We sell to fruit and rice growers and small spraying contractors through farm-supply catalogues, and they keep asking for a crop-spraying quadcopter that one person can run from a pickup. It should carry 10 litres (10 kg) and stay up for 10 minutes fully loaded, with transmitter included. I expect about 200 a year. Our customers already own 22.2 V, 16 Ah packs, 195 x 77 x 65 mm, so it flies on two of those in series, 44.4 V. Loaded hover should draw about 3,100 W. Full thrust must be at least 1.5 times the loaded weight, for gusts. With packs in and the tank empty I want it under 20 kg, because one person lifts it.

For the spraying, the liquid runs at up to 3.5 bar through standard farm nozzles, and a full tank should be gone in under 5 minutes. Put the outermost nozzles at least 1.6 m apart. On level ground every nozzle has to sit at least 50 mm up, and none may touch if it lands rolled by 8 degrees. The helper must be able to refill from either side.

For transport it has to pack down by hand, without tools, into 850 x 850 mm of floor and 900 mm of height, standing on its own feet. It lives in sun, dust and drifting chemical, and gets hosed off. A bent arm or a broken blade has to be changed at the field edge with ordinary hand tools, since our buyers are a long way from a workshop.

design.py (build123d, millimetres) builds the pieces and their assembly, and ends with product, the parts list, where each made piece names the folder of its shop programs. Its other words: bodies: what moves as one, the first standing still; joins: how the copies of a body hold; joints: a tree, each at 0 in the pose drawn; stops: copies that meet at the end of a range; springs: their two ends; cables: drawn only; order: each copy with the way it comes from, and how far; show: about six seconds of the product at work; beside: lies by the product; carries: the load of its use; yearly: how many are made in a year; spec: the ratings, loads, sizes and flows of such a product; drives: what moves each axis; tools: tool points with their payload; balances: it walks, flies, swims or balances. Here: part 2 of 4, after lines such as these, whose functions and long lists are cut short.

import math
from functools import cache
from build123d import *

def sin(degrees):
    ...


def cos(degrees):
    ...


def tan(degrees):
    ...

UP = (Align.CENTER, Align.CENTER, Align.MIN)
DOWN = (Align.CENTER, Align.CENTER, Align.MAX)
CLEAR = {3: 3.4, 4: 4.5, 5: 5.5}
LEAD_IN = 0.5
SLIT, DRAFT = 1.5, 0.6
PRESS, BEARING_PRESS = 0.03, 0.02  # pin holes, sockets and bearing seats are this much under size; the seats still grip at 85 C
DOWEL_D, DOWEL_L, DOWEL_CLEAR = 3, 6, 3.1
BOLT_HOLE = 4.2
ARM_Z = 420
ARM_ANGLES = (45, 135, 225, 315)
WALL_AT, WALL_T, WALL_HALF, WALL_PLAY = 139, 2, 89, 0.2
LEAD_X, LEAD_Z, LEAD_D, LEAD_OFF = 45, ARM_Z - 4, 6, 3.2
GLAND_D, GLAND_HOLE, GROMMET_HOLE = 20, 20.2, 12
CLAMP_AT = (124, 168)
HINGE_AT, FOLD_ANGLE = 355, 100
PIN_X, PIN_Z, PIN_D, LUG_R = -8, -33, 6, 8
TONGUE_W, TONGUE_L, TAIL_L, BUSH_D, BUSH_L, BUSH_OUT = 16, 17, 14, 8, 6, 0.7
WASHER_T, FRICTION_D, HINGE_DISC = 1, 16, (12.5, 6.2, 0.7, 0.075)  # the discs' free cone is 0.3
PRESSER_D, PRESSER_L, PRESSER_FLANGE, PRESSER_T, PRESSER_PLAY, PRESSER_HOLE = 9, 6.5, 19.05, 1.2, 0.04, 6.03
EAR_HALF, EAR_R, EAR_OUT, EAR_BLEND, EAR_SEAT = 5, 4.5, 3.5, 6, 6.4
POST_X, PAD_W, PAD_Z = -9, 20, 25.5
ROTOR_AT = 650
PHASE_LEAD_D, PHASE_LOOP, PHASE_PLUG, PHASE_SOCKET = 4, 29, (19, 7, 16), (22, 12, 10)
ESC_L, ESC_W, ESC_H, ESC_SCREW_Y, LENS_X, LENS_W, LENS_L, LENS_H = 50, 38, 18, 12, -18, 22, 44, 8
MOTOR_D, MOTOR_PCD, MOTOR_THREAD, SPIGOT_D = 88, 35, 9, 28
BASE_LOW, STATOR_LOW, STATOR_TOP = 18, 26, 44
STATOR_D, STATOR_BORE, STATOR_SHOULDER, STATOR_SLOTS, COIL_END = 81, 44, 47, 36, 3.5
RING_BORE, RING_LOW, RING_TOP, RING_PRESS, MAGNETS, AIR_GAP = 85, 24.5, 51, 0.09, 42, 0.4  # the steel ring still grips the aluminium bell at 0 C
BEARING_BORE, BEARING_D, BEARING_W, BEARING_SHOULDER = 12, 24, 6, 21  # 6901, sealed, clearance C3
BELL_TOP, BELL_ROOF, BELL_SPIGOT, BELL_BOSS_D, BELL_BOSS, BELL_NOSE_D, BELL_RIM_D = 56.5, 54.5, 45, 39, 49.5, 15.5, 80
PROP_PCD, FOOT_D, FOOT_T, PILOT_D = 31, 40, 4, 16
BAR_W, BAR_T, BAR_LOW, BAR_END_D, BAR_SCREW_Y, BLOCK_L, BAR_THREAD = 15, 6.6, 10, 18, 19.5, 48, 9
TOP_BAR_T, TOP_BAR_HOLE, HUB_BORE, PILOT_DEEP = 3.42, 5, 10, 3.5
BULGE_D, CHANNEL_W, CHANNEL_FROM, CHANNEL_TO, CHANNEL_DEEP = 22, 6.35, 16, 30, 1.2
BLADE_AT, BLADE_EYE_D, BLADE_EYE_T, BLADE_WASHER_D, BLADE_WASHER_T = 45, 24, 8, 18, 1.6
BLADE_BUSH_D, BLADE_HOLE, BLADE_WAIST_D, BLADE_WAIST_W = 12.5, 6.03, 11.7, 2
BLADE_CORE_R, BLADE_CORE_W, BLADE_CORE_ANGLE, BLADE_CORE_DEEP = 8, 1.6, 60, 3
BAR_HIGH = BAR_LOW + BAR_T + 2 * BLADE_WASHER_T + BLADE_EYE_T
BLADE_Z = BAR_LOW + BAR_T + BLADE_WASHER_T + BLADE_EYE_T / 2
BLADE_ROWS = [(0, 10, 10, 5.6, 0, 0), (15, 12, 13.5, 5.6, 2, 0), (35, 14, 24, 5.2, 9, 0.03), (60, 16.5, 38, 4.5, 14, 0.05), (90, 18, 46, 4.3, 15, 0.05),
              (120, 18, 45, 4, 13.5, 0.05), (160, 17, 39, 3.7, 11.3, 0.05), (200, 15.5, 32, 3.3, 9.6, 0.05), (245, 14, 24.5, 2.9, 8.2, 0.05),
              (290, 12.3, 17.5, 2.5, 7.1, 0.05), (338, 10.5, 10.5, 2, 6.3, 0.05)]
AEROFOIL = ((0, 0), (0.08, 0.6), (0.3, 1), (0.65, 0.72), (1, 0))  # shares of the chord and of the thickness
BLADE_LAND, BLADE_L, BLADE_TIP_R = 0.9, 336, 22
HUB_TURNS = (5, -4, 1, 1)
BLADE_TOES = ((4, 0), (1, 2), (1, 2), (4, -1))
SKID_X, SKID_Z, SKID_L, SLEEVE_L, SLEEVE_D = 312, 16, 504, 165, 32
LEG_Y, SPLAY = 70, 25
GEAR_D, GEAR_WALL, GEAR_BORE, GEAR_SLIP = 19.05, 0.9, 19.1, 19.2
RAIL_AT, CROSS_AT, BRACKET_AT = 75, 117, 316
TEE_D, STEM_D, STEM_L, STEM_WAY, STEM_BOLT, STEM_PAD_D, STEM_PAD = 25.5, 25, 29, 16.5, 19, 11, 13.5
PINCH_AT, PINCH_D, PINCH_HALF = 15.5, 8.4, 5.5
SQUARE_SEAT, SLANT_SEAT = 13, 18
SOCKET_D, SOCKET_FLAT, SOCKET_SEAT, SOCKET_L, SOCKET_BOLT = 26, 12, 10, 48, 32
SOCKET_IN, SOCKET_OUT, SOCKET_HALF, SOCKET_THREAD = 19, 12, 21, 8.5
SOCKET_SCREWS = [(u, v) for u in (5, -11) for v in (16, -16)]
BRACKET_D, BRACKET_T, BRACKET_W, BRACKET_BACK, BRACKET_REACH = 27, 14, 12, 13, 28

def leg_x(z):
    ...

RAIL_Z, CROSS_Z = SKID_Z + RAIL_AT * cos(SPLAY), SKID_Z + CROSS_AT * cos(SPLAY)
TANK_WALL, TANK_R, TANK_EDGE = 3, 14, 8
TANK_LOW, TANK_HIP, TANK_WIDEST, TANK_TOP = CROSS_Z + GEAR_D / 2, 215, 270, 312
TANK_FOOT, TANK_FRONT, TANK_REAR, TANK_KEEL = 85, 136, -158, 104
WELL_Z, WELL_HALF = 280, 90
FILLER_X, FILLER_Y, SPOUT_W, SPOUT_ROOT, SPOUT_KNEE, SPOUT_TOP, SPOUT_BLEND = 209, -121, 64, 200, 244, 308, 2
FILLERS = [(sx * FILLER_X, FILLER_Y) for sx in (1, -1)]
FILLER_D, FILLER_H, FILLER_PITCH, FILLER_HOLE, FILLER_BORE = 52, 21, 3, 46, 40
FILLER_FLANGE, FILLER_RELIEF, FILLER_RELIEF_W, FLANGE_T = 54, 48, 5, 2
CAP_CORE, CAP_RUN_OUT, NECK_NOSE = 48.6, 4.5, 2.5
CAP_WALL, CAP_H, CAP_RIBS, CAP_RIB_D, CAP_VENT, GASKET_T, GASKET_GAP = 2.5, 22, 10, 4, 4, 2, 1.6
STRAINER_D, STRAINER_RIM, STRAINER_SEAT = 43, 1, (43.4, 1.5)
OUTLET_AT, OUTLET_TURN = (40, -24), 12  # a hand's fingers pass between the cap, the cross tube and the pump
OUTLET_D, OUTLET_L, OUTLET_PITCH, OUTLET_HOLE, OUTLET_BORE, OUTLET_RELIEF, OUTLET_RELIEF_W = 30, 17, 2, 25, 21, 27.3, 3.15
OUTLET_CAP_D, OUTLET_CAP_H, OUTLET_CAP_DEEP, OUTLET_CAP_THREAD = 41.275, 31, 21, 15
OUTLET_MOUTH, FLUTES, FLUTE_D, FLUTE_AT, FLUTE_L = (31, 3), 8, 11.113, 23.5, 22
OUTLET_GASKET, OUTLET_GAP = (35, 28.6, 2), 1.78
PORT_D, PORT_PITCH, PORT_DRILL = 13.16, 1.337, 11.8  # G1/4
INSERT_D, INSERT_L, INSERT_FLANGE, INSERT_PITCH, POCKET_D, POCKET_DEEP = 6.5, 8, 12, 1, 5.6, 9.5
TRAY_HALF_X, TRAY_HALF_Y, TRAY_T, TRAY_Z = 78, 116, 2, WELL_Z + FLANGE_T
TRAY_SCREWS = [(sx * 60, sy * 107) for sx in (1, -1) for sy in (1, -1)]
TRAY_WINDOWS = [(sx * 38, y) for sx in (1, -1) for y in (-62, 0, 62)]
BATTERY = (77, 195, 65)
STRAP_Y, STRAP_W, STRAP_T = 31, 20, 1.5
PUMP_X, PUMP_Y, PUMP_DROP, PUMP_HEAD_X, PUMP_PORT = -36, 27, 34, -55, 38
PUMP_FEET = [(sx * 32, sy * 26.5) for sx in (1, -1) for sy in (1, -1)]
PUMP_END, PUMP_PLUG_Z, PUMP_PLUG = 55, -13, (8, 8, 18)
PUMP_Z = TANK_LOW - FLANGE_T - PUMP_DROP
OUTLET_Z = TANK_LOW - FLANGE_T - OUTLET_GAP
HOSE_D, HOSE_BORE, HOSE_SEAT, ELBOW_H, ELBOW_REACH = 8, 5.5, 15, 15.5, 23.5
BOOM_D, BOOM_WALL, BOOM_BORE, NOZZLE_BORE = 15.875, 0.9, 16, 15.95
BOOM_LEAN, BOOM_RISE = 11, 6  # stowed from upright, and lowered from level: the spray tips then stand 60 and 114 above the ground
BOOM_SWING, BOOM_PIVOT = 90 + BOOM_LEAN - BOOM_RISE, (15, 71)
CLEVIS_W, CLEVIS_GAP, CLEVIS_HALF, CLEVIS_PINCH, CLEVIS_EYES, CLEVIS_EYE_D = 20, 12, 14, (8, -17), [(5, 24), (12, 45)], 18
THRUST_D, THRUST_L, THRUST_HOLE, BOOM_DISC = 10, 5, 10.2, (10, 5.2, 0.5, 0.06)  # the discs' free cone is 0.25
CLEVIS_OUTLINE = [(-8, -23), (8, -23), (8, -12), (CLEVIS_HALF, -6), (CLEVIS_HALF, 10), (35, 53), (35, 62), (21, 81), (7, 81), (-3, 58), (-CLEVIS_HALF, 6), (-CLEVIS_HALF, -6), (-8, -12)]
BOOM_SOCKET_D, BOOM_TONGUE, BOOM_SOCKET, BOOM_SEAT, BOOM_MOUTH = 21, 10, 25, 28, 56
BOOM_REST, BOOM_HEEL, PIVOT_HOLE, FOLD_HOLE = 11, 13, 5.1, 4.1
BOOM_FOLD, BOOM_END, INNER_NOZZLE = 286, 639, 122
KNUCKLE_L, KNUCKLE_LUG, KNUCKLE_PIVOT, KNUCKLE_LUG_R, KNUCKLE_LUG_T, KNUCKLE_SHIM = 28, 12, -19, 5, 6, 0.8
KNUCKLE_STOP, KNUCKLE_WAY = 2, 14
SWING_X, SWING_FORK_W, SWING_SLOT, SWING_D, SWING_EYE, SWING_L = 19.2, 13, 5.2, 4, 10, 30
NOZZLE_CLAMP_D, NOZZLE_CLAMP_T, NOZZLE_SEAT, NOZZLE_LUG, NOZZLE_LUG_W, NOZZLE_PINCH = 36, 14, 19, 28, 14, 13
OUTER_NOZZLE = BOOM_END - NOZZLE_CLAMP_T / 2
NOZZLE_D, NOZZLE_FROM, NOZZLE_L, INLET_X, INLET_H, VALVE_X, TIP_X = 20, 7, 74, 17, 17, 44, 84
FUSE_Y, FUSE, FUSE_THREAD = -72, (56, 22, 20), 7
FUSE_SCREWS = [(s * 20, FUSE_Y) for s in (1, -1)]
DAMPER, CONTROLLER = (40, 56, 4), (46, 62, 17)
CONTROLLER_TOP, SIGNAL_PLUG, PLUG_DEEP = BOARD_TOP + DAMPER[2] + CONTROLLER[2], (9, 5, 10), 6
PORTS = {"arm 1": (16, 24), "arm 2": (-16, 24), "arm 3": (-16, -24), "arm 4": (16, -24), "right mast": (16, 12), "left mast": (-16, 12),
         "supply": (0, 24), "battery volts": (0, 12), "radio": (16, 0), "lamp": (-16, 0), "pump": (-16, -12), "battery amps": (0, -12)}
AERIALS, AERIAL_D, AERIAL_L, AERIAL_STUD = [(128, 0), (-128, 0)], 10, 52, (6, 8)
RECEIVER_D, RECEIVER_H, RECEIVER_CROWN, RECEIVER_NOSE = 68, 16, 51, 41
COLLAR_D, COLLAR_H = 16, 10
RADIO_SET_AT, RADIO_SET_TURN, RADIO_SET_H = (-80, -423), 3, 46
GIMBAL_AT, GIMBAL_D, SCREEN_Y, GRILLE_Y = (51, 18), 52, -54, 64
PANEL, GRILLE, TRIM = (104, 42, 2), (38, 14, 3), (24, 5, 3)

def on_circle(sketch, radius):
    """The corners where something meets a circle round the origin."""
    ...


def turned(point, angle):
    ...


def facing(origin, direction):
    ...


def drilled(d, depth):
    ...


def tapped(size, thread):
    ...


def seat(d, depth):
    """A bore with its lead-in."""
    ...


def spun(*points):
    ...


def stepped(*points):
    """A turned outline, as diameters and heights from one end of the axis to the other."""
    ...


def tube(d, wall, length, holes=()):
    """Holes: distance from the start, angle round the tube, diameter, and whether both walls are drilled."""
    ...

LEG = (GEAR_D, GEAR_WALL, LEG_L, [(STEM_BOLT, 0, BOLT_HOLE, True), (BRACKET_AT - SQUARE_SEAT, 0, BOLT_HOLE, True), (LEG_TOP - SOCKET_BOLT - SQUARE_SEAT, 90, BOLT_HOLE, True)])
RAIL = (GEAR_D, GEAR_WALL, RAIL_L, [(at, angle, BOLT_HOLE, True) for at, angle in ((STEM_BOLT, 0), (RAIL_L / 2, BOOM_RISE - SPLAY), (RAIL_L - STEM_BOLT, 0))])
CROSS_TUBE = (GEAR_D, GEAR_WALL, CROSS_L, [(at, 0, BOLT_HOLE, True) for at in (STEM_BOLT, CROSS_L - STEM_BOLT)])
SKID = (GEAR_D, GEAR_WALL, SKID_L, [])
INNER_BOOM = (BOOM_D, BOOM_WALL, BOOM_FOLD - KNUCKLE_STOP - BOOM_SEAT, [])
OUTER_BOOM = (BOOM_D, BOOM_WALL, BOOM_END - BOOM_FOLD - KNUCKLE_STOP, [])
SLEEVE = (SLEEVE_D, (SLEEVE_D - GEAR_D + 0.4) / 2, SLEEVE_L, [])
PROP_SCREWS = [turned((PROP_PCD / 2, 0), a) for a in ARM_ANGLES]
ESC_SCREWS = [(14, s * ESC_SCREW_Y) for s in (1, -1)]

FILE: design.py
def make_stator():
    yoke, coil_in, coil_out, high = STATOR_BORE / 2 + 4, STATOR_BORE / 2 + 5, STATOR_D / 2 - 2, STATOR_TOP - STATOR_LOW
    with BuildPart() as stator:
        with BuildSketch(Plane.XY.offset(STATOR_LOW)):
            Circle(yoke)
            with PolarLocations(0, STATOR_SLOTS):
                Polygon((yoke - 1, -1.2), (coil_out, -1.2), (coil_out, -2.7), (STATOR_D / 2 - 0.1, -2.7), (STATOR_D / 2 - 0.1, 2.7), (coil_out, 2.7), (coil_out, 1.2), (yoke - 1, 1.2), align=None)
            Circle(STATOR_BORE / 2, mode=Mode.SUBTRACT)
        extrude(amount=high)
        with BuildSketch(Plane.XY.offset(STATOR_LOW - COIL_END)):
            with PolarLocations(0, STATOR_SLOTS):
                Polygon((coil_in, -1.9), (coil_out, -2.8), (coil_out, 2.8), (coil_in, 1.9), align=None)
        extrude(amount=high + 2 * COIL_END)
        with Locations(facing((0, 0, STATOR_LOW), (0, 0, -1))):
            seat(STATOR_BORE, high)
        with Locations((0, 0, STATOR_LOW)):
            Box(STATOR_BORE / 2 + 2, DOWEL_CLEAR, high, align=(Align.MIN, Align.CENTER, Align.MIN), mode=Mode.SUBTRACT)  # keyway
    return stator.part


def make_magnet_ring():
    with BuildPart() as ring:
        with BuildSketch(Plane.XY.offset(RING_LOW)):
            Circle(MOTOR_D / 2)
            Circle(RING_BORE / 2, mode=Mode.SUBTRACT)
        extrude(amount=RING_TOP - RING_LOW)
        with Locations((0, 0, RING_TOP)):
            seat(RING_BORE, RING_TOP)
        with BuildSketch(Plane.XY.offset(STATOR_LOW)):
            with PolarLocations(STATOR_D / 2 + AIR_GAP, MAGNETS):
                Rectangle(2, 5, align=(Align.MIN, Align.CENTER))
        extrude(amount=STATOR_TOP - STATOR_LOW)
    return ring.part


# Propeller

def bar_outline(bulge=0):
    with BuildSketch() as outline:
        Rectangle(BAR_W, 2 * BLADE_AT)
        if bulge:
            Circle(bulge / 2)
        with GridLocations(0, 2 * BLADE_AT, 1, 2):
            Circle(BAR_END_D / 2)
        fillet([v for v in outline.vertices() if abs(abs(v.X) - BAR_W / 2) < 0.01], EAR_BLEND)
        with GridLocations(0, 2 * BLADE_AT, 1, 2):
            Circle(PIN_D / 2, mode=Mode.SUBTRACT)
    return outline.sketch


def make_propeller_hub():
    with BuildPart() as hub:
        Cylinder(FOOT_D / 2, BAR_LOW, align=UP)
        with Locations(*[(s * (BAR_W + FOOT_D) / 2, 0, FOOT_T) for s in (1, -1)]):
            Box(FOOT_D, FOOT_D, BAR_LOW, align=UP, mode=Mode.SUBTRACT)
        extrude(Pos(0, 0, BAR_LOW) * bar_outline(), BAR_T)
        with Locations((0, 0, BAR_LOW + BAR_T)):
            Box(BAR_W, BLOCK_L, BAR_HIGH - BAR_LOW - BAR_T, align=UP)
        with Locations(facing((0, 0, 0), (0, 0, -1))):
            seat(PILOT_D, PILOT_DEEP)
        with Locations(*PROP_SCREWS):
            Hole(CLEAR[3] / 2)
        with Locations((0, 0, BAR_HIGH)):
            drilled(HUB_BORE, BAR_HIGH)
            with GridLocations(0, 2 * BAR_SCREW_Y, 1, 2):
                tapped(3, BAR_THREAD)
    return hub.part


def make_hub_bar():
    with BuildPart() as bar:
        extrude(bar_outline(BULGE_D), TOP_BAR_T)
        with BuildSketch(Plane.XY.offset(TOP_BAR_T)):
            with GridLocations(0, CHANNEL_FROM + CHANNEL_TO, 1, 2):
                SlotCenterToCenter(CHANNEL_TO - CHANNEL_FROM, CHANNEL_W, rotation=90)
        extrude(amount=-CHANNEL_DEEP, mode=Mode.SUBTRACT)
        Hole(TOP_BAR_HOLE / 2)
        with GridLocations(0, 2 * BAR_SCREW_Y, 1, 2):
            Hole(CLEAR[3] / 2)
    return bar.part


def mean_line(row, spin):
    x, lead, trail, _, angle, camber = row
    chord = lead + trail
    return [Vector(x, spin * (lead - along * chord), (lead - along * chord) * tan(angle) + 4 * camber * chord * along * (1 - along)) for along, _ in AEROFOIL]


def blade_section(row, spin):
    halves = [Vector(0, 0, BLADE_LAND + full * (row[3] - BLADE_LAND)) / 2 for _, full in AEROFOIL]
    skins = [[middle + half * side for middle, half in zip(mean_line(row, spin), halves)] for side in (1, -1)]
    back, belly = (Edge.make_spline(points, parameters=[0, 0.12, 0.34, 0.67, 1]) for points in skins)
    return Wire([back, Edge.make_line(skins[0][-1], skins[1][-1]), belly, Edge.make_line(skins[1][0], skins[0][0])])


def bush_outline():
    half = [(BLADE_WAIST_D, BLADE_WAIST_W / 2), (BLADE_BUSH_D, BLADE_WAIST_W / 2), (BLADE_BUSH_D, BLADE_EYE_T / 2)]
    return stepped(*[(d, -z) for d, z in reversed(half)], *half)


def make_blade_bush():
    """Moulded into the blade's eye, and keyed by its waist."""
    with BuildPart() as bush:
        revolve(bush_outline(), Axis.Z)
        Hole(BLADE_HOLE / 2)
    return bush.part


def blade(spin):
    """Blades are weighed and fitted in pairs within 0.1 g, and each propeller is balanced."""
    rim = BLADE_EYE_D - BLADE_EYE_T * tan(2)
    with BuildPart() as piece:
        add(Solid.make_loft([blade_section(row, spin) for row in BLADE_ROWS]))
        with BuildSketch():
            with Locations((BLADE_L, 0)):
                Rectangle(BLADE_TIP_R / 2, 1.2 * BLADE_TIP_R)
            with Locations((BLADE_L - BLADE_TIP_R, 0)):
                Circle(BLADE_TIP_R, mode=Mode.SUBTRACT)
        extrude(amount=BLADE_EYE_T, both=True, mode=Mode.SUBTRACT)
        revolve(stepped((rim, -BLADE_EYE_T / 2), (BLADE_EYE_D, 0), (rim, BLADE_EYE_T / 2)), Axis.Z)
        revolve(bush_outline(), Axis.Z, mode=Mode.SUBTRACT)
        with BuildSketch(Plane.XY.offset(-BLADE_EYE_T / 2)):
            SlotArc(CenterArc((0, 0), BLADE_CORE_R, -BLADE_CORE_ANGLE / 2, BLADE_CORE_ANGLE, mode=Mode.PRIVATE), BLADE_CORE_W)
        extrude(amount=BLADE_CORE_DEEP, dir=(0, 0, 1), mode=Mode.SUBTRACT)  # cored from below, close behind the bush, where the pull passes on either side
    return piece.part


def make_ccw_blade():
    return blade(1)


def make_cw_blade():
    return blade(-1)


# Landing gear

def make_leg():
    return tube(*LEG)


def make_rail():
    return tube(*RAIL)


def make_cross_tube():
    return tube(*CROSS_TUBE)


def make_skid():
    return tube(*SKID)


def make_skid_sleeve():
    return tube(*SLEEVE)


CROSS_ANGLE = 90 - SPLAY


def stem(angle, at):
    return Rot(0, angle, 0) * Pos(0, 0, at)


def corner_pinches(angle):
    """The two corners between sleeve and stem, where pinch screws cross the slit."""
    return [(PINCH_AT, 0, PINCH_AT * (cos(angle) + s) / sin(angle)) for s in (-1, 1)]


def tee_ends(angle):
    return [z + s * (PINCH_D / 2 + 1) for (_, _, z), s in zip(corner_pinches(angle), (-1, 1))]


SQUARE_PINCHES = corner_pinches(90)
SLANT_PINCHES = [*corner_pinches(CROSS_ANGLE), (-PINCH_AT, 0, sum(tee_ends(CROSS_ANGLE)) / 2)]


def tee(angle, seat_at, pinches):
    """A sleeve along z and a stem toward +x, with their screw pads and bores."""
    (low, high), bolt = tee_ends(angle), stem(angle, seat_at + STEM_BOLT).position
    with BuildPart() as piece:
        with Locations((0, 0, low)):
            Cylinder(TEE_D / 2, high - low, rotation=(0, 0, 180), align=UP)
        with Locations(stem(angle, 0)):
            Cylinder(STEM_D / 2, seat_at + STEM_L, align=UP)
        for place, d, half, hole in ((bolt, STEM_PAD_D, STEM_PAD, BOLT_HOLE), *[(place, PINCH_D, PINCH_HALF, CLEAR[3]) for place in pinches]):
            with Locations(facing(place, (0, 1, 0)), facing(place, (0, -1, 0))):
                Cone(d / 2 + half * tan(3), d / 2, half, align=UP)
                Cylinder(hole / 2, half, align=UP, mode=Mode.SUBTRACT)
        Cylinder(GEAR_BORE / 2, 4 * STEM_L, mode=Mode.SUBTRACT)
        with Locations(stem(angle, seat_at)):
            Cylinder(GEAR_BORE / 2, STEM_L, align=UP, mode=Mode.SUBTRACT)
            Cone(STEM_WAY / 2, GEAR_BORE / 2, 1, align=DOWN, mode=Mode.SUBTRACT)
            Cylinder(STEM_WAY / 2, seat_at, align=DOWN, mode=Mode.SUBTRACT)
    return piece.part


TEE_MOUTHS = [facing((0, 0, z), (0, 0, z)) for z in tee_ends(90)] + [stem(90, SQUARE_SEAT + STEM_L)]


def make_square_tee():
    whole = tee(90, SQUARE_SEAT, SQUARE_PINCHES)
    with BuildPart() as piece:
        add(whole)
        with Locations(*TEE_MOUTHS):
            seat(GEAR_BORE, LEAD_IN)
        Box(3 * STEM_L, SLIT, 4 * STEM_L, align=(Align.MIN, Align.CENTER, Align.CENTER), mode=Mode.SUBTRACT)
    return piece.part


def slant_shell(side):
    """One half of the tee that joins a cross tube to a leg; its three end faces lean for draft."""
    whole, (low, high) = tee(CROSS_ANGLE, SLANT_SEAT, SLANT_PINCHES), tee_ends(CROSS_ANGLE)
    with BuildPart() as shell:
        add(whole)
        split(bisect_by=Plane((0, side * SLIT / 2, 0), z_dir=(0, side, 0)))
        for end in (Pos(0, 0, high), Pos(0, 0, low) * Rot(0, 180, 0), stem(CROSS_ANGLE, SLANT_SEAT + STEM_L)):
            with Locations(end * Rot(-side * 1.5, 0, 0)):
                Box(TEE_D + 2, 2 * TEE_D, 2, align=UP, mode=Mode.SUBTRACT)
    return shell.part


def make_left_shell():
    return slant_shell(1)


def make_right_shell():
    return slant_shell(-1)


def make_leg_socket():
    with BuildPart() as socket:
        with BuildSketch(Plane.XY.offset(-SOCKET_SEAT)):
            with Locations(((SOCKET_OUT - SOCKET_IN) / 2 + 0.5, 0)):
                RectangleRounded(SOCKET_IN + SOCKET_OUT + 3, 2 * SOCKET_HALF, 4)
        extrude(amount=2 * SOCKET_SEAT)
        split(bisect_by=Plane((0, 0, 0), z_dir=(sin(SPLAY), 0, cos(SPLAY))), keep=Keep.BOTTOM)
        with BuildSketch(Plane.XY.offset(-SOCKET_SEAT)):
            Circle(SOCKET_D / 2)
            Rectangle(SOCKET_D, 2 * SOCKET_FLAT, mode=Mode.INTERSECT)
        extrude(amount=SOCKET_SEAT - SOCKET_L)
        with Locations(facing((0, 0, -SOCKET_L), (0, 0, -1))):
            seat(GEAR_SLIP, SOCKET_L - SOCKET_SEAT)
        with Locations(facing((0, SOCKET_FLAT, -SOCKET_BOLT), (0, 1, 0))):
            drilled(BOLT_HOLE, 2 * SOCKET_FLAT)
        for u, v in SOCKET_SCREWS:
            with Locations(Rot(0, SPLAY, 0) * Pos(u, v, 0)):
                if u > 0:
                    drilled(4, SOCKET_L / 3)
                else:
                    tapped(4, SOCKET_THREAD)
    return socket.part


def make_tank_bracket():
    with BuildPart() as bracket:
        with BuildSketch() as outline:
            Circle(BRACKET_D / 2)
            Rectangle(BRACKET_REACH, BRACKET_W, align=(Align.MAX, Align.CENTER))
            fillet(on_circle(outline, BRACKET_D / 2), 5)
            with Locations((BRACKET_BACK, 0)):
                Rectangle(BRACKET_D, BRACKET_D, align=(Align.MIN, Align.CENTER), mode=Mode.SUBTRACT)
        extrude(amount=BRACKET_T / 2, both=True)
        with Locations((0, 0, BRACKET_T / 2)):
            seat(GEAR_SLIP, BRACKET_T)
        with Locations(facing((BRACKET_BACK, 0, 0), (1, 0, 0))):
            drilled(BOLT_HOLE, BRACKET_BACK + BRACKET_REACH)
    return bracket.part


# Tank

def leg_frame(side, y):
    return Rot(0, 0, 90 - 90 * side) * Pos(SKID_X, y, SKID_Z) * Rot(0, -SPLAY, 0)


LEGS = [leg_frame(side, y) for side in (1, -1) for y in (LEG_Y, -LEG_Y)]
# Each insert stands with z out of the wall: four for the brackets, four for the tray, four for the pump
INSERTS = [*[leg * facing((-BRACKET_REACH - FLANGE_T, 0, BRACKET_AT), (1, 0, 0)) for leg in LEGS], *[Pos(x, y, WELL_Z) for x, y in TRAY_SCREWS],
           *[facing((PUMP_X + x, PUMP_Y + y, TANK_LOW), (0, 0, -1)) for x, y in PUMP_FEET]]
FILLER_NECKS, OUTLET_NECK = [Pos(x, y, SPOUT_TOP) for x, y in FILLERS], facing((*OUTLET_AT, TANK_LOW), (0, 0, -1))
TANK_HOLES = [*[(place, FILLER_HOLE) for place in FILLER_NECKS], (OUTLET_NECK, OUTLET_HOLE)]


def rounded(plane, points, radius, inset):
    with BuildSketch(plane) as outline:
        Polygon(*points, align=None)
        fillet(outline.vertices(), radius)
        if inset:
            offset(amount=-inset)
    return outline.sketch


def creases(part):
    found = []
    for edge in part.edges():
        a, b = [face.normal_at(edge @ 0.5) for face in part.faces() if edge in face.edges()]
        if a.dot(b) < 0.9:
            found.append(edge)
    return found


def tank_body(inset):
    """What the front and side outlines share, with the edges between them rounded."""
    wall_x = lambda z: leg_x(z) - (BRACKET_REACH + FLANGE_T) / cos(SPLAY)
    keel = lambda y, knee: (y + (math.copysign(TANK_KEEL, y) - y) * (knee - TANK_LOW + 40) / (knee - TANK_LOW), TANK_LOW - 40)
    half = [(TANK_FOOT, TANK_LOW), (wall_x(TANK_WIDEST), TANK_WIDEST), (wall_x(TANK_TOP), TANK_TOP), (WELL_HALF + 3, TANK_TOP), (WELL_HALF, WELL_Z)]
    front = rounded(Plane.XZ, [*half, *[(-x, z) for x, z in reversed(half)]], TANK_R, inset)
    side = rounded(Plane.YZ, [keel(TANK_REAR, TANK_HIP), keel(TANK_FRONT, TANK_HIP), (TANK_FRONT, TANK_HIP), (TANK_FRONT + 2, TANK_WIDEST), (TANK_FRONT - 1, TANK_TOP + 40),
                              (TANK_REAR + 1, TANK_TOP + 40), (TANK_REAR - 2, TANK_WIDEST), (TANK_REAR, TANK_HIP)], TANK_R - 2, inset)
    with BuildPart() as body:
        extrude(front, FILLER_X, both=True)
        extrude(side, FILLER_X, both=True, mode=Mode.INTERSECT)
        fillet(creases(body), TANK_EDGE - inset)
    return body.part


def tank_spout(inset):
    """The arm that carries a filler neck out past the legs, round below and at its end."""
    r, tip, root = SPOUT_W / 2, FILLER_X + SPOUT_W / 2, WELL_HALF + 12
    with BuildPart() as spout:
        with BuildSketch(Plane.XZ.offset(-FILLER_Y)) as outline:
            Polygon((root, SPOUT_ROOT), (tip, SPOUT_KNEE), (tip, SPOUT_TOP), (root, SPOUT_TOP), align=None)
            fillet(outline.vertices().group_by(Axis.X)[-1].sort_by(Axis.Y)[0], r + 4)
            if inset:
                offset(amount=-inset)
        extrude(amount=r - inset, both=True)
        flanks = spout.faces().filter_by(Axis.Y).edges()
        fillet([edge for edge in flanks if edge.center().X > root + 10 and edge.center().Z < SPOUT_TOP - 10], r - 2 - inset)
        fillet([edge for edge in spout.faces().sort_by(Axis.Z)[-1].edges() if edge.center().X > root + 10], 5 - inset)
    return spout.part


def insert_pocket(inset):
    """The wall is moulded round a blind pocket for each insert, so that no screw reaches the liquid."""
    with BuildPart() as pocket:
        Cylinder(POCKET_D / 2 + inset, POCKET_DEEP + inset, align=DOWN)
        if inset:
            fillet(pocket.faces().sort_by(Axis.Z)[0].edges(), 0.8 * inset)
            Cone(POCKET_D / 2 + inset, POCKET_D / 2 + 2.5 * inset, 1.5 * inset, align=DOWN)
    return pocket.part


@cache
def tank_form(inset=0):
    """The tank's outside, or with an inset the room inside it."""
    body, spout, pocket = tank_body(inset), tank_spout(inset), insert_pocket(inset)
    with BuildPart() as form:
        add(body)
        add([spout, spout.mirror(Plane.YZ)])
        fillet(form.edges(Select.NEW), SPOUT_BLEND + inset)
        with Locations(*INSERTS):
            add(pocket, mode=Mode.SUBTRACT)
    return form.part


def make_tank():
    outside, room = tank_form(), tank_form(TANK_WALL)
    with BuildPart() as tank:
        add(outside)
        add(room, mode=Mode.SUBTRACT)
        for place, d in TANK_HOLES:
            with Locations(place):
                drilled(d, TANK_WALL + 1)
    return tank.part


FILLER_NECK_SIZES = (FILLER_D, FILLER_H, FILLER_FLANGE, FILLER_HOLE - 0.2, FILLER_BORE, FILLER_RELIEF, FILLER_RELIEF_W)
OUTLET_NECK_SIZES = (OUTLET_D, OUTLET_L, OUTLET_CAP_D, OUTLET_HOLE - 0.2, OUTLET_BORE, OUTLET_RELIEF, OUTLET_RELIEF_W)


def neck(d, high, flange, pilot, bore, relief, relief_w, recess=None):
    """A threaded neck whose flange is spin-welded to the tank's wall at z = 0."""
    with BuildPart() as piece:
        revolve(stepped((pilot, -TANK_WALL), (pilot, 0), (flange, 0), (flange, FLANGE_T), (relief, FLANGE_T), (relief, FLANGE_T + relief_w), (d, FLANGE_T + relief_w),
                        (d, high - NECK_NOSE - (d - relief) / 2), (relief, high - NECK_NOSE), (relief, high)), Axis.Z)
        Hole(bore / 2)
        if recess:
            with Locations((0, 0, high)):
                drilled(*recess)
    return piece.part


def make_filler_neck():
    return neck(*FILLER_NECK_SIZES, STRAINER_SEAT)


def make_outlet_neck():
    return neck(*OUTLET_NECK_SIZES)


def cap_blank():
    """The filler cap's outside; z = 0 is the inside of its roof."""
    with BuildPart() as cap:
        with Locations((0, 0, CAP_WALL)):
            Cone(FILLER_D / 2 + CAP_WALL + 0.4, FILLER_D / 2 + CAP_WALL, CAP_H, align=DOWN)
        fillet(cap.edges().filter_by(GeomType.CIRCLE).sort_by(Axis.Z)[-1], 1.5)
        with Locations((0, 0, CAP_WALL - CAP_H)):
            with PolarLocations(FILLER_D / 2 + CAP_WALL, CAP_RIBS):
                Cone(CAP_RIB_D / 2, CAP_RIB_D / 2 - 0.5, CAP_H - 2, align=UP)
        Cylinder(CAP_VENT / 2, CAP_WALL, align=UP, mode=Mode.SUBTRACT)
    return cap.part


def cap_room():
    deep = CAP_H - CAP_WALL
    return Cone(CAP_CORE / 2 + deep * tan(DRAFT), CAP_CORE / 2, deep, align=DOWN, mode=Mode.PRIVATE)


def make_filler_cap():
    blank, room = cap_blank(), cap_room()
    with BuildPart() as cap:
        add(blank)
        add(room, mode=Mode.SUBTRACT)
        with Locations((0, 0, -CAP_RUN_OUT)):
            drilled(FILLER_D, CAP_H)
    return cap.part


def ring(outside, inside, thick):
    with BuildPart() as piece:
        with BuildSketch():
            Circle(outside / 2)
            Circle(inside / 2, mode=Mode.SUBTRACT)
        extrude(amount=thick)
    return piece.part


def make_cap_gasket():
    return ring(CAP_CORE + 0.4, FILLER_BORE - 2, GASKET_T)


def make_outlet_gasket():
    return ring(*OUTLET_GASKET)


def make_outlet_cap():
    with BuildPart() as cap:
        Cylinder(OUTLET_CAP_D / 2, OUTLET_CAP_H, align=DOWN)
        chamfer(cap.edges().filter_by(GeomType.CIRCLE).sort_by(Axis.Z)[0], 1)
        with Locations((0, 0, -OUTLET_CAP_H)):
            with PolarLocations(FLUTE_AT, FLUTES):
                Cylinder(FLUTE_D / 2, FLUTE_L, align=UP, mode=Mode.SUBTRACT)  # finger grips
        drilled(*OUTLET_MOUTH)
        drilled(OUTLET_D, OUTLET_CAP_THREAD)
        drilled(OUTLET_D - OUTLET_PITCH, OUTLET_CAP_DEEP)
        drilled(PORT_D, OUTLET_CAP_H)
    return cap.part


def make_battery_tray():
    with BuildPart() as tray:
        with BuildSketch():
            RectangleRounded(2 * TRAY_HALF_X, 2 * TRAY_HALF_Y, 10)
            with Locations(*TRAY_WINDOWS):
                RectangleRounded(52, 40, 8, mode=Mode.SUBTRACT)
            with Locations(*TRAY_SCREWS):
                Circle(CLEAR[4] / 2, mode=Mode.SUBTRACT)
        extrude(amount=TRAY_T)
    return tray.part


# Booms

CLEVIS_FLOOR = BOOM_PIVOT[1] - BOOM_REST


def make_boom_clevis():
    with BuildPart() as clevis:
        with BuildSketch(Plane.XZ) as outline:
            Polygon(*CLEVIS_OUTLINE, align=None)
            fillet(outline.vertices(), 3.5)
            with Locations(BOOM_PIVOT):
                Circle(PIVOT_HOLE / 2, mode=Mode.SUBTRACT)
            with Locations(*CLEVIS_EYES):
                Circle(CLEVIS_EYE_D / 2, mode=Mode.SUBTRACT)
        extrude(amount=CLEVIS_W / 2, both=True)
        with Locations(facing((0, CLEVIS_W / 2, 0), (0, 1, 0))):
            seat(GEAR_BORE, CLEVIS_W)
        with Locations((0, 0, CLEVIS_FLOOR)):
            Box(100, CLEVIS_GAP, 50, align=UP, mode=Mode.SUBTRACT)
        with Locations(facing((BOOM_PIVOT[0], -CLEVIS_W / 2, BOOM_PIVOT[1]), (0, -1, 0))):
            drilled(THRUST_HOLE, CLEVIS_W / 2)  # the nut presses on the tongue through this cheek
        Box(SLIT, CLEVIS_W, 50, align=DOWN, mode=Mode.SUBTRACT)
        with Locations(facing((CLEVIS_PINCH[0], 0, CLEVIS_PINCH[1]), (1, 0, 0))):
            drilled(CLEAR[4], CLEVIS_PINCH[0])
            drilled(4, 2 * CLEVIS_PINCH[0])
        with Locations(facing((CLEVIS_HALF, 0, 0), (1, 0, 0))):
            drilled(BOLT_HOLE, 2 * CLEVIS_HALF)  # a bolt through the rail sets the boom's angle
    return clevis.part


def make_boom_root():
    r, over = BOOM_REST, BOOM_SWING - 90
    corner = (r, -r * (1 + sin(over)) / cos(over))
    heel = (-r * sin(over) - BOOM_HEEL * cos(over), -r * cos(over) + BOOM_HEEL * sin(over))
    with BuildPart() as root:
        with BuildSketch(Plane.XZ) as tongue:
            Polygon(corner, (r, BOOM_SOCKET), (-r, BOOM_SOCKET), heel, align=None)  # its side and its heel are the two stops
            fillet(tongue.vertices().sort_by(Axis.Y)[0], r + 1.5)
            fillet(tongue.vertices().sort_by(Axis.X)[0], 2)
            Circle(PIVOT_HOLE / 2, mode=Mode.SUBTRACT)
        extrude(amount=BOOM_TONGUE / 2, both=True)
        with Locations((0, 0, BOOM_MOUTH)):
            Cylinder(BOOM_SOCKET_D / 2, BOOM_MOUTH - BOOM_SOCKET, align=DOWN)
            seat(BOOM_BORE, BOOM_MOUTH - BOOM_SEAT)
    return root.part


def make_inner_boom():
    return tube(*INNER_BOOM)


def make_outer_boom():
    return tube(*OUTER_BOOM)


def make_boom_knuckle():
    r = BOOM_SOCKET_D / 2
    with BuildPart() as knuckle:
        Cylinder(r, KNUCKLE_L, align=DOWN)
        with BuildSketch() as plan:
            Circle(r)
            with Locations((0, KNUCKLE_SHIM / 2)):
                Rectangle(KNUCKLE_LUG_R - KNUCKLE_PIVOT, KNUCKLE_LUG_T, align=(Align.MAX, Align.MIN))
            Rectangle(SWING_X + 6, SWING_FORK_W, align=(Align.MIN, Align.CENTER))
            fillet(on_circle(plan, r), 2.5)
            with Locations((SWING_X + 7, 0)):
                SlotOverall(27, SWING_SLOT, mode=Mode.SUBTRACT)
        extrude(amount=-KNUCKLE_LUG)
        with Locations(facing((KNUCKLE_PIVOT, KNUCKLE_SHIM / 2 + KNUCKLE_LUG_T, 0), (0, 1, 0))):
            Cylinder(KNUCKLE_LUG_R, KNUCKLE_LUG_T, align=DOWN)
            drilled(FOLD_HOLE, KNUCKLE_LUG_T)
        with Locations(facing((SWING_X, SWING_FORK_W / 2, -KNUCKLE_LUG / 2), (0, 1, 0))):
            drilled(SWING_D - PRESS, SWING_FORK_W)
        with Locations(facing((0, 0, -KNUCKLE_L), (0, 0, -1))):
            seat(BOOM_BORE, KNUCKLE_L - KNUCKLE_STOP)
            drilled(KNUCKLE_WAY, KNUCKLE_L)
    return knuckle.part


def make_nozzle_clamp():
    r = NOZZLE_CLAMP_D / 2
    with BuildPart() as clamp:
        with BuildSketch():
            Circle(r)
            Polygon(turned((r, 0), -50), (NOZZLE_SEAT, -NOZZLE_D / 2), (NOZZLE_SEAT, NOZZLE_D / 2), (NOZZLE_LUG_W / 2, NOZZLE_LUG), (-NOZZLE_LUG_W / 2, NOZZLE_LUG), turned((r, 0), 150), align=None)
        extrude(amount=NOZZLE_CLAMP_T / 2, both=True)
        with Locations((0, 0, NOZZLE_CLAMP_T / 2)):
            seat(NOZZLE_BORE, NOZZLE_CLAMP_T)
        Box(SLIT, 2 * NOZZLE_LUG, NOZZLE_CLAMP_T, align=(Align.CENTER, Align.MIN, Align.CENTER), mode=Mode.SUBTRACT)
        with Locations(facing((NOZZLE_SEAT, 0, 0), (1, 0, 0))):
            drilled(8, NOZZLE_SEAT)
        with Locations(facing((NOZZLE_LUG_W / 2, NOZZLE_PINCH, 0), (1, 0, 0))):
            Cylinder(EAR_SEAT / 2, NOZZLE_LUG_W, align=UP, mode=Mode.SUBTRACT)
            drilled(CLEAR[3], NOZZLE_LUG_W / 2)
            drilled(3, NOZZLE_CLAMP_D)
    return clamp.part


# Standard parts

def hex_socket(top, across, depth):
    with BuildSketch(Plane.XY.offset(top)) as key:
        RegularPolygon(across / 2, 6, major_radius=False)
    extrude(key.sketch, -depth, mode=Mode.SUBTRACT)


@cache
def make_cap_screw(d, length):
    head, key = {3: (5.5, 2.5), 4: (7, 3), 5: (8.5, 4)}[d]
    with BuildPart() as screw:
        revolve(spun((0, -length), (0.38 * d, -length), (d / 2, 0.12 * d - length), (d / 2, 0), (head / 2, 0), (head / 2, 0.9 * d), (head / 2 - 0.09 * d, d), (0, d)), Axis.Z)
        hex_socket(d, key, 0.55 * d)
    return screw.part


@cache
def make_button_screw(d, length):
    head, key, high = 1.9 * d, {3: 2, 4: 2.5, 5: 3}[d], 0.55 * d
    with BuildPart() as screw:
        revolve(spun((0, -length), (0.38 * d, -length), (d / 2, 0.12 * d - length), (d / 2, 0), (head / 2, 0), (head / 2, 0.15 * high), (0.43 * head, 0.5 * high), (0.23 * head, high), (0, high)), Axis.Z)
        hex_socket(high, key, 0.6 * high)
    return screw.part


@cache
def make_lock_nut(d, sizes=None):
    across, metal, high = sizes or {3: (5.5, 2.4, 4), 4: (7, 3.2, 5), 5: (8, 4.7, 6.2)}[d]
    with BuildPart() as nut:
        with BuildSketch():
            RegularPolygon(across / 2, 6, major_radius=False)
        extrude(amount=metal)
        with Locations((0, 0, metal)):
            Cone(0.47 * across, 0.4 * across, high - metal, align=UP)
        Hole(d / 2)
    return nut.part


@cache
def make_plain_nut(d, across, high):
    with BuildPart() as nut:
        with BuildSketch():
            RegularPolygon(across / 2, 6, major_radius=False)
        extrude(amount=high)
        Hole(d / 2)
    return nut.part

@cache
def make_set_screw(d, length):
    with BuildPart() as screw:
        revolve(spun((0, -length), (0.38 * d, -length), (d / 2, 0.12 * d - length), (d / 2, 0), (0, 0)), Axis.Z)
        hex_socket(0, d / 2, d / 2)
    return screw.part


@cache
def make_shoulder_screw(d, length):
    size, long, neck, neck_w, head, high, key = {5: (4, 8, 3, 2, 9, 4, 2.5), 6: (5, 9.5, 3.86, 2.4, 10, 4.5, 3)}[d]
    with BuildPart() as screw:
        revolve(spun((0, -long), (size / 2 - 0.45, -long), (size / 2, 0.45 - long), (size / 2, -neck_w), (neck / 2, -neck_w), (neck / 2, 0), (d / 2 - 0.15, 0), (d / 2 - 0.01, 0.15), (d / 2 - 0.01, length),
                     (head / 2, length), (head / 2, length + high - 0.4), (head / 2 - 0.4, length + high), (0, length + high)), Axis.Z)
        hex_socket(length + high, key, high / 2)
    return screw.part


@cache
def make_dowel(d, length):
    with BuildPart() as pin:
        Cylinder(d / 2, length, align=UP)
        chamfer(pin.edges().filter_by(GeomType.CIRCLE), d / 10)
    return pin.part


def make_bearing_ring(outside, inside):
    with BuildPart() as race:
        add(ring(outside, inside, BEARING_W))
        chamfer(race.edges().filter_by(GeomType.CIRCLE), 0.3)
    return race.part


def make_hinge_bush():
    with BuildPart() as bush:
        revolve(spun((3.02, -BUSH_L), (BUSH_D / 2 - 0.2, -BUSH_L), (BUSH_D / 2 + 0.02, 0.6 - BUSH_L), (BUSH_D / 2 + 0.02, 0), (3.02, 0)), Axis.Z)
    return bush.part


def make_disc_spring(outside, inside, thick, cone):
    with BuildPart() as disc:
        revolve(spun((outside / 2, 0), (outside / 2, thick), (inside / 2, thick + cone), (inside / 2, cone)), Axis.Z)
    return disc.part


def make_grommet(hole, bore, panel, lip=2, lean=0):
    """The panel lies under z = 0; a mast that passes aslant leans the bore."""
    r = hole / 2
    with BuildPart() as grommet:
        with BuildSketch(Plane.XZ) as section:
            Polygon((0, lip), (0, -panel - lip), (r + lip, -panel - lip), (r + lip, -panel), (r, -panel), (r, 0), (r + lip, 0), (r + lip, lip), align=None)
            fillet(section.vertices().group_by(Axis.X)[-1], 0.4 * lip)
        revolve(axis=Axis.Z)
        Cylinder(bore / 2, 2 * hole, rotation=(0, -lean, 0), mode=Mode.SUBTRACT)
    return grommet.part


def make_cable_gland():
    """Its sealing ring lies on z = 0."""
    r = GLAND_D / 2
    with BuildPart() as gland:
        revolve(spun((0, -8), (r - 0.7, -8), (r, -7.3), (r, 0), (12, 0), (12, 19), (10.8, 24), (7.7, 27), (0, 27)), Axis.Z)
        for z, high in ((1, 5.5), (7.5, 10)):
            with BuildSketch(Plane.XY.offset(z)):
                RegularPolygon(12.5, 6, major_radius=False)
            extrude(amount=high)
        with GridLocations(2 * LEAD_OFF, 0, 2, 1):
            Hole(LEAD_D / 2 + 0.05)
    return gland.part


def make_cable_tie(tube_d, line_d, wide=3.6, thick=1.2):
    """Drawn round a tube on the z axis and a hose or lead that lies on its +x side."""
    apart, angle = (tube_d + line_d) / 2, math.degrees(math.acos((tube_d - line_d) / (tube_d + line_d)))
    with BuildPart() as tie:
        with BuildSketch():
            for grown, mode in ((thick, Mode.ADD), (0, Mode.SUBTRACT)):
                with BuildLine():
                    back, front = CenterArc((0, 0), tube_d / 2 + grown, angle, 360 - 2 * angle), CenterArc((apart, 0), line_d / 2 + grown, -angle, 2 * angle)
                    Line(back @ 1, front @ 0)
                    Line(front @ 1, back @ 0)
                make_face(mode=mode)
        extrude(amount=wide / 2, both=True)
        with Locations((-tube_d / 2 - 0.1, 0, 0)):
            Box(wide + 1, wide + 2.8, wide + 2.6, align=(Align.MAX, Align.CENTER, Align.CENTER))
    return tie.part


def make_tube_plug(d, wall):
    rib = d / 2 - wall + 0.2
    with BuildPart() as plug:
        revolve(spun((0, 1.5), (d / 2 - 0.5, 1.5), (d / 2, 1), (d / 2, 0), (rib, 0), (rib, -11), (rib - 1, -12), (rib - 1.4, -12), (rib - 1.4, 0), (0, 0)), Axis.Z)
    return plug.part


def make_tank_insert():
    """Its flange lies on the tank's wall at z = 0."""
    with BuildPart() as insert:
        revolve(stepped((POCKET_D - 0.2, -INSERT_L), (INSERT_D, 1 - INSERT_L), (INSERT_D, 0), (INSERT_FLANGE, 0), (INSERT_FLANGE, FLANGE_T)), Axis.Z)
        Hole(2)
    return insert.part


def make_swing_bolt():
    with BuildPart() as bolt:
        Cylinder(SWING_D / 2, SWING_L, align=DOWN)
        Cylinder(SWING_EYE / 2, 5, rotation=(90, 0, 0))
        Cylinder(SWING_D / 2 + 0.03, 5, rotation=(90, 0, 0), mode=Mode.SUBTRACT)
    return bolt.part


def make_knurled_nut():
    with BuildPart() as nut:
        revolve(spun((2, 0), (4, 0), (4, 5.2), (8, 5.2), (8, 9.2), (2, 9.2)), Axis.Z)
    return nut.part


# Bought units

def module(size, radius=2):
    with BuildPart() as case:
        with BuildSketch():
            RectangleRounded(size[0], size[1], radius)
        extrude(amount=size[2])
        chamfer(case.faces().sort_by(Axis.Z)[-1].edges(), radius / 3)
    return case.part


def make_keyed_plug(size, under=0):
    """It goes PLUG_DEEP into its socket, whose mouth is z = 0, and which is a little under its size."""
    wide, thick, long = size
    with BuildPart() as plug:
        with BuildSketch(Plane.XY.offset(-PLUG_DEEP)) as outline:
            Rectangle(wide - under, thick - under)
            chamfer(outline.vertices().group_by(Axis.Y)[-1], 0.3 * thick)
        extrude(amount=long)
    return plug.part


PHASE_PORT = Location(Plane((0, PHASE_SOCKET[1] - ESC_W / 2, ESC_H + PHASE_SOCKET[2] / 2), (-1, 0, 0), (0, 1, 0)))
PUMP_SOCKET = Location(Plane((PUMP_END, 0, PUMP_PLUG_Z), (0, 1, 0), (1, 0, 0)))


def make_speed_controller():
    plug = make_keyed_plug(PHASE_PLUG, PRESS)
    with BuildPart() as esc:
        with BuildSketch():
            RectangleRounded(ESC_L, ESC_W, 4)
        extrude(amount=ESC_H)
        with Locations((0, -ESC_W / 2, ESC_H)):
            Box(*PHASE_SOCKET, align=(Align.CENTER, Align.MIN, Align.MIN))
        with Locations(PHASE_PORT):
            add(plug, mode=Mode.SUBTRACT)
        with Locations(*[facing((x, y, 0), (0, 0, -1)) for x, y in ESC_SCREWS]):
            drilled(3, 8)
    return esc.part


def make_flight_controller():
    case, plug = module(CONTROLLER, 3), make_keyed_plug(SIGNAL_PLUG, PRESS)
    with BuildPart() as controller:
        add(case)
        with Locations(*[(x, y, CONTROLLER[2]) for x, y in PORTS.values()]):
            add(plug, mode=Mode.SUBTRACT)
    return controller.part


def make_radio_aerial():
    """It hangs from its stud, outside the metal hull."""
    stud, long = AERIAL_STUD
    with BuildPart() as aerial:
        revolve(stepped((AERIAL_D - 5, -AERIAL_L), (AERIAL_D - 3, 2 - AERIAL_L), (AERIAL_D, -10), (AERIAL_D, 0), (stud, 0), (stud, long)), Axis.Z)
    return aerial.part


def make_receiver():
    r = RECEIVER_D / 2
    with BuildPart() as receiver:
        with BuildSketch(Plane.XZ):
            with BuildLine():
                Polyline((RECEIVER_CROWN / 2, RECEIVER_H - 0.5), (RECEIVER_CROWN / 2, RECEIVER_H - 2), (RECEIVER_CROWN / 2 - 2, RECEIVER_H - 2), (RECEIVER_CROWN / 2 - 2, RECEIVER_H), (0, RECEIVER_H),
                         (0, 0), (4, 0), (4, -COLLAR_H), (COLLAR_D / 2, -COLLAR_H), (COLLAR_D / 2, 0), (r - 4, 0), (r, 4), (r, 7))
                ThreePointArc((r, 7), (r - 3, 12.5), (RECEIVER_CROWN / 2, RECEIVER_H - 0.5))
            make_face()
        revolve(axis=Axis.Z)
        with Locations(facing((0, r - 4, 6), (0, 1, 0))):
            Cone(4.5, 2.8, RECEIVER_NOSE - r + 4, align=UP)
        with Locations(facing((0, -COLLAR_D / 2, -COLLAR_H / 2), (0, -1, 0))):
            drilled(3, COLLAR_D / 2)
    return receiver.part


def make_main_fuse():
    case = module(FUSE)
    with BuildPart() as fuse:
        add(case)
        with Locations(*[facing((x, 0, 0), (0, 0, -1)) for x, _ in FUSE_SCREWS]):
            drilled(3, FUSE_THREAD)
    return fuse.part


def make_battery_strap():
    wide, high = 2 * TRAY_HALF_X, TRAY_T + BATTERY[2]
    with BuildPart() as strap:
        with BuildSketch(Plane.XZ):
            with Locations((0, high / 2)):
                RectangleRounded(wide + 2 * STRAP_T, high + 2 * STRAP_T, STRAP_T + 0.1)
                Rectangle(wide, high, mode=Mode.SUBTRACT)
        extrude(amount=STRAP_W / 2, both=True)
    return strap.part


def make_filler_strainer():
    r, rim = FILLER_BORE / 2 - 0.8, STRAINER_D / 2
    with BuildPart() as strainer:
        revolve(spun((rim, STRAINER_RIM), (rim, 0), (r, 0), (r - 4, -42), (0, -42), (0, -41), (r - 5, -41), (r - 1.2, 0), (r - 1.2, STRAINER_RIM)), Axis.Z)
        with Locations((0, 0, -40)):
            with GridLocations(6, 6, 4, 4):
                drilled(4, 3)
    return strainer.part


def make_vent_valve():
    """A duckbill that lets air in and no liquid out; z = 0 is the inside of the cap's roof."""
    r = CAP_VENT / 2 + 0.15
    with BuildPart() as valve:
        revolve(spun((1, CAP_WALL + 0.8), (r, CAP_WALL + 0.8), (r + 0.5, CAP_WALL), (r, CAP_WALL), (r, 0), (3.5, 0), (3.5, -1), (2, -1), (0.6, -7), (0, -7), (0, -6), (1, -1)), Axis.Z)
    return valve.part


def make_outlet_screen():
    with BuildPart() as screen:
        r, high = (OUTLET_D - OUTLET_PITCH) / 2 - 0.3, OUTLET_CAP_DEEP - OUTLET_L + FLANGE_T + OUTLET_GAP - 0.2
        revolve(spun((0, 0), (r - 0.5, 0), (r, 0.5), (r, high), (r - 2.5, high), (r - 2.5, 1), (0, 1)), Axis.Z)
        with GridLocations(4, 4, 3, 3):
            Hole(1.4)
    return screen.part


def push_fitting(ways):
    """A G1/4 stud with a push-in mouth for 8 mm hose each way along x."""
    with BuildPart() as fitting:
        with BuildSketch():
            RegularPolygon(8, 6, major_radius=False)
        extrude(amount=5.5)
        Cylinder(PORT_D / 2, 7, align=DOWN)
        Cylinder(7, ELBOW_H + 7, align=UP)
        for way in ways:
            with Locations(facing((0, 0, ELBOW_H), (way, 0, 0))):
                Cylinder(6.8, ELBOW_REACH - 2.5, align=UP)
                Cylinder(6, ELBOW_REACH, align=UP)
        for way in ways:
            with Locations(facing((way * ELBOW_REACH, 0, ELBOW_H), (way, 0, 0))):
                drilled(HOSE_D, HOSE_SEAT)
                drilled(5.6, ELBOW_REACH)
        with Locations((0, 0, ELBOW_H + 3)):
            drilled(6, ELBOW_H + 10)
    return fitting.part


def make_pump():
    """Along x, hanging by its foot plate: motor, eccentric housing and valve head."""
    plug = make_keyed_plug(PUMP_PLUG, PRESS)
    with BuildPart() as pump:
        with Locations((0, 0, PUMP_DROP)):
            with BuildSketch(Plane.XY.offset(PUMP_DROP)):
                RectangleRounded(76, 63, 5)
            extrude(amount=-2)
            Box(44, 20, PUMP_DROP, align=DOWN)
        with Locations(facing((PUMP_END, 0, 0), (1, 0, 0))):
            Cylinder(22, 95, align=DOWN)
        with Locations(PUMP_SOCKET):
            add(plug, mode=Mode.SUBTRACT)
        with BuildSketch(Plane.YZ.offset(-40)):
            RectangleRounded(54, 54, 9)
        extrude(amount=-32)
        with Locations(facing((PUMP_HEAD_X, 0, 0), (0, 1, 0))):
            Cylinder(10, 2 * PUMP_PORT)
        with Locations(facing((PUMP_HEAD_X, PUMP_PORT, 0), (0, 1, 0))):
            drilled(PORT_D, 9)
        with Locations(facing((PUMP_HEAD_X, -PUMP_PORT, 0), (0, -1, 0))):
            drilled(HOSE_D, HOSE_SEAT)
        with Locations(facing((PUMP_HEAD_X, 0, 0), (0, 1, 0))):
            Cylinder(3, 2 * PUMP_PORT, mode=Mode.SUBTRACT)
        with Locations(*[(x, y, PUMP_DROP) for x, y in PUMP_FEET]):
            drilled(CLEAR[4], 2)
        revolve(pump_rotor_section(0.5), Axis.X, mode=Mode.SUBTRACT)
    return pump.part


def pump_rotor_section(gap):
    with BuildSketch() as section:
        Polygon((-46 - gap / 5, 0), (-46 - gap / 5, 3 + gap / 10), (-34 - gap, 3 + gap / 10), (-34 - gap, 11 + 4 * gap), (-24 + gap, 11 + 4 * gap), (-24 + gap, 3 + gap / 10), (-8 - gap, 3 + gap / 10),
                (-8 - gap, 14 + gap), (38 + gap, 14 + gap), (38 + gap, 3 + gap / 10), (54 + 4 * gap, 3 + gap / 10), (54 + 4 * gap, 0), align=None)
    return section.sketch


def make_pump_rotor():
    with BuildPart() as rotor:
        revolve(pump_rotor_section(0), Axis.X)
        with Locations(facing((-24, 0, 1.5), (1, 0, 0))):
            Cylinder(10.5, 10, align=DOWN)  # the eccentric
    return rotor.part


def make_suction_hose():
    out, inlet = Vector(-cos(OUTLET_TURN), -sin(OUTLET_TURN), 0), Vector(PUMP_X + PUMP_HEAD_X, PUMP_Y - PUMP_PORT, PUMP_Z)
    mouth = Vector(*OUTLET_AT, OUTLET_Z - OUTLET_CAP_H - ELBOW_H) + out * ELBOW_REACH
    with BuildPart() as hose:
        with BuildLine() as path:
            Line(mouth - out * HOSE_SEAT, mouth)
            Spline(mouth, inlet + (30, -29, -5), inlet, tangents=(out, (0, 1, 0)))
            Line(inlet, inlet + (0, HOSE_SEAT, 0))
        with BuildSketch(Plane(mouth - out * HOSE_SEAT, z_dir=out)):
            Circle(HOSE_D / 2)
            Circle(HOSE_BORE / 2, mode=Mode.SUBTRACT)
        sweep(path=path.line)
    return hose.part


def make_nozzle_body():
    """Along x from its M8 stud: a push-in port each way along z, and the anti-drip valve toward +z."""
    with BuildPart() as body:
        with Locations(facing((NOZZLE_FROM, 0, 0), (1, 0, 0))):
            Cylinder(NOZZLE_D / 2, NOZZLE_L - NOZZLE_FROM, align=UP)
            Cylinder(4, NOZZLE_FROM + 8, align=DOWN)
        with Locations((INLET_X, 0, 0)):
            Cylinder(7, 2 * INLET_H)
        with Locations((VALVE_X, 0, 0)):
            Cylinder(8.5, 14, align=UP)
            with Locations((0, 0, 12)):
                Cylinder(14, 16, align=UP)
                with PolarLocations(13, 6, 30):
                    Cylinder(3, 14, align=UP)
                Cylinder(7, 22, align=UP)
        with Locations(*[facing((INLET_X, 0, s * INLET_H), (0, 0, s)) for s in (1, -1)]):
            drilled(HOSE_D + 0.2, 12)
            drilled(5, INLET_H)
        with Locations(facing((NOZZLE_L, 0, 0), (1, 0, 0))):
            drilled(10, 14)
            drilled(4.5, NOZZLE_L - INLET_X)
    return body.part


def make_nozzle_cap():
    """z = 0 is the end of the nozzle body."""
    with BuildPart() as cap:
        revolve(spun((NOZZLE_D / 2, -15), (15.5, -15), (15.5, -8), (13.5, -7), (13.5, 7), (10, TIP_X - NOZZLE_L), (5.5, TIP_X - NOZZLE_L), (5.5, 6), (NOZZLE_D / 2, 6)), Axis.Z)
        with BuildSketch(Plane.YZ):
            with GridLocations(36, 0, 2, 1):
                RectangleRounded(10, 16, 2)
        extrude(amount=2.5, both=True)
        with Locations((0, 0, -8)):
            with PolarLocations(13.5, 6, 90):
                Cylinder(2, 14, align=UP)
    return cap.part


def make_nozzle_tip():
    with BuildPart() as tip:
        revolve(spun((2.5, 3), (8.5, 3), (8.5, 6), (5.5, 6), (5.5, 13), (4, 16), (0.6, 16), (0.6, 13), (2.5, 11)), Axis.Z)
        with Locations((0, 0, 16)):
            Box(12, 1.6, 2, align=DOWN, mode=Mode.SUBTRACT)
    return tip.part


def make_nozzle_screen():
    with BuildPart() as screen:
        revolve(spun((3, -12), (4.9, -12), (4.9, 0), (9, 0), (9, 3), (3, 3)), Axis.Z)
    return screen.part


def make_port_plug():
    with BuildPart() as plug:
        Cylinder(HOSE_D / 2 + 0.1, 11, align=DOWN)
        Cylinder(6, 3, align=UP)
    return plug.part


def make_transmitter():
    with BuildPart() as case:
        with BuildSketch() as outline:
            Polygon((-88, -80), (88, -80), (94, -20), (92, 62), (40, 80), (-40, 80), (-92, 62), (-94, -20), align=None)
            fillet(outline.vertices(), 20)
        extrude(amount=RADIO_SET_H)
        fillet(case.faces().sort_by(Axis.Z)[-1].edges(), 7)
        with Locations((0, 0, RADIO_SET_H)):
            with Locations(*[(s * GIMBAL_AT[0], GIMBAL_AT[1]) for s in (1, -1)]):
                Cylinder(GIMBAL_D / 2 + 4, 2, align=UP)
                Cylinder(GIMBAL_D / 2, 16, mode=Mode.SUBTRACT)
            with Locations((0, SCREEN_Y)):
                Box(*PANEL, align=DOWN, mode=Mode.SUBTRACT)
            with Locations((65, SCREEN_Y + 4)):
                Cylinder(13, 2, align=UP)
                with PolarLocations(8.5, 4):
                    Cylinder(3, 4, align=UP)
            with Locations(*[(-64, SCREEN_Y + k * 5) for k in (-3, -1, 1, 3)]):
                Cylinder(4, 3, align=UP)
            with Locations(*[(s * x, 55) for s in (1, -1) for x in (41, 54, 67)]):
                Cylinder(4, 2, align=UP)
                Cone(1.5, 2, 13, align=UP)
            with Locations((0, 8), (0, 34)):
                Box(14, 14, 4, align=UP)
            with Locations((0, GRILLE_Y)):
                Box(*GRILLE, align=DOWN, mode=Mode.SUBTRACT)
        with Locations(*[facing((s * 74, 62, z), (s * 0.45, 1, 0.1)) for s in (1, -1) for z in (18, 32)]):
            Cylinder(1.8, 26, align=UP)
        with Locations(*[facing((s * 42, 70, 14), (0, 1, 0)) for s in (1, -1)]):
            Cylinder(2.5, 44, align=UP)
        with Locations(facing((0, 112, 14), (1, 0, 0))):
            Cylinder(2.4, 88)
    return case.part


def make_gimbal():
    with BuildPart() as gimbal:
        revolve(spun((0, -8), (GIMBAL_D / 2, -8), (GIMBAL_D / 2, 1), (GIMBAL_D / 2 - 6, -4), (8, -4), (2, 2), (2, 16), (4.5, 16), (4.5, 28), (0, 28)), Axis.Z)
    return gimbal.part


def make_aerial():
    with BuildPart() as aerial:
        with BuildSketch(Plane.XZ):
            RectangleRounded(54, 24, 6)
        with BuildSketch(Plane.XZ.offset(-20)):
            RectangleRounded(46, 20, 6)
        loft()
        with Locations(facing((0, 20, 0), (0, 1, 0))):
            Cone(9.5, 5.5, 10, align=UP)
            Cylinder(5, 22, align=UP)
        with Locations(facing((0, 37, 0), (1, -0.1, 0))):
            Cone(4.5, 3.5, 76, align=UP)
    return aerial.part


# Places

ARMS = [Pos(0, 0, ARM_Z) * Rot(0, 0, a) for a in ARM_ANGLES]
CLAMPS = [arm * Pos(r, 0, 0) for arm in ARMS for r in CLAMP_AT]
HINGES = [arm * Pos(HINGE_AT, 0, 0) for arm in ARMS]
PINS = [hinge * Location(Plane((PIN_X, 0, PIN_Z), (0, 0, 1), (0, 1, 0))) for hinge in HINGES]
DISCS_AT = TONGUE_W / 2 + WASHER_T + PRESSER_L + sum(HINGE_DISC[2:])  # where the two discs' rims meet
POSTS = [hinge * Pos(POST_X, 0, PAD_Z) for hinge in HINGES]
PODS = [arm * Pos(ROTOR_AT, 0, 0) for arm in ARMS]
ROTORS = [pod * Rot(0, 0, turn) for pod, turn in zip(PODS, HUB_TURNS)]
HUBS = [rotor * Pos(0, 0, BELL_TOP) for rotor in ROTORS]
PIVOTS = [hub * Pos(0, s * BLADE_AT, 0) for hub in HUBS for s in (1, -1)]
BLADE_FOLDS = [s * (90 + toe) - turn for turn, toes in zip(HUB_TURNS, BLADE_TOES) for s, toe in zip((1, -1), toes)]  # from straight out
BLADES = [pivot * Pos(0, 0, BLADE_Z) * Rot(0, 0, s * 90 + fold) for pivot, s, fold in zip(PIVOTS, (1, -1) * 4, BLADE_FOLDS)]
SIDES = [Rot(0, 0, 0), Rot(0, 0, 180)]
SKID_TEES = [leg * Location(Plane((0, 0, 0), (0, 0, 1), (0, 1, 0))) for leg in LEGS]
RAIL_TEES = [leg * Location(Plane((0, 0, RAIL_AT), (0, -s, 0), (0, 0, s))) for leg, s in zip(LEGS, (1, -1, 1, -1))]
CROSS_TEES = [leg * Pos(0, 0, CROSS_AT) * Rot(0, 0, 180) for leg in LEGS]
TEE_BOLTS = [*[place * stem(90, SQUARE_SEAT + STEM_BOLT) for place in SKID_TEES + RAIL_TEES], *[place * stem(CROSS_ANGLE, SLANT_SEAT + STEM_BOLT) for place in CROSS_TEES]]
TEES = SKID_TEES + RAIL_TEES + CROSS_TEES
PINCHES = [(k, place * Pos(*at)) for k, place in enumerate(TEES) for at in (SQUARE_PINCHES if k < 8 else SLANT_PINCHES)]
CLEVISES = [side * Pos(leg_x(RAIL_Z), 0, RAIL_Z) * Rot(0, -BOOM_RISE, 0) for side in SIDES]
BOOMS = [clevis * Pos(BOOM_PIVOT[0], 0, BOOM_PIVOT[1]) * Rot(0, BOOM_RISE - BOOM_LEAN, 0) for clevis in CLEVISES]
FOLDS = [boom * Pos(0, 0, BOOM_FOLD) for boom in BOOMS]
NOZZLE_CLAMPS = [boom * Pos(0, 0, z) * Rot(flip, 0, 0) for boom, flip in zip(BOOMS, (0, 180)) for z in (INNER_NOZZLE, OUTER_NOZZLE)]
NOZZLES = [boom * Pos(NOZZLE_SEAT, 0, z) * Rot(flip, 0, 0) for boom in BOOMS for z, flip in ((INNER_NOZZLE, 0), (OUTER_NOZZLE, 180))]
TIPS = [nozzle * Location(Plane((NOZZLE_L, 0, 0), (0, 0, 1), (1, 0, 0))) for nozzle in NOZZLES]  # each slot, and so its fan, lies along the boom
WALLS = [Rot(0, 0, a) * Location(Plane((0, -WALL_AT + WALL_T / 2, ARM_Z), (1, 0, 0), (0, -1, 0))) for a in (0, 90, 180, 270)]  # rear, right, front, left
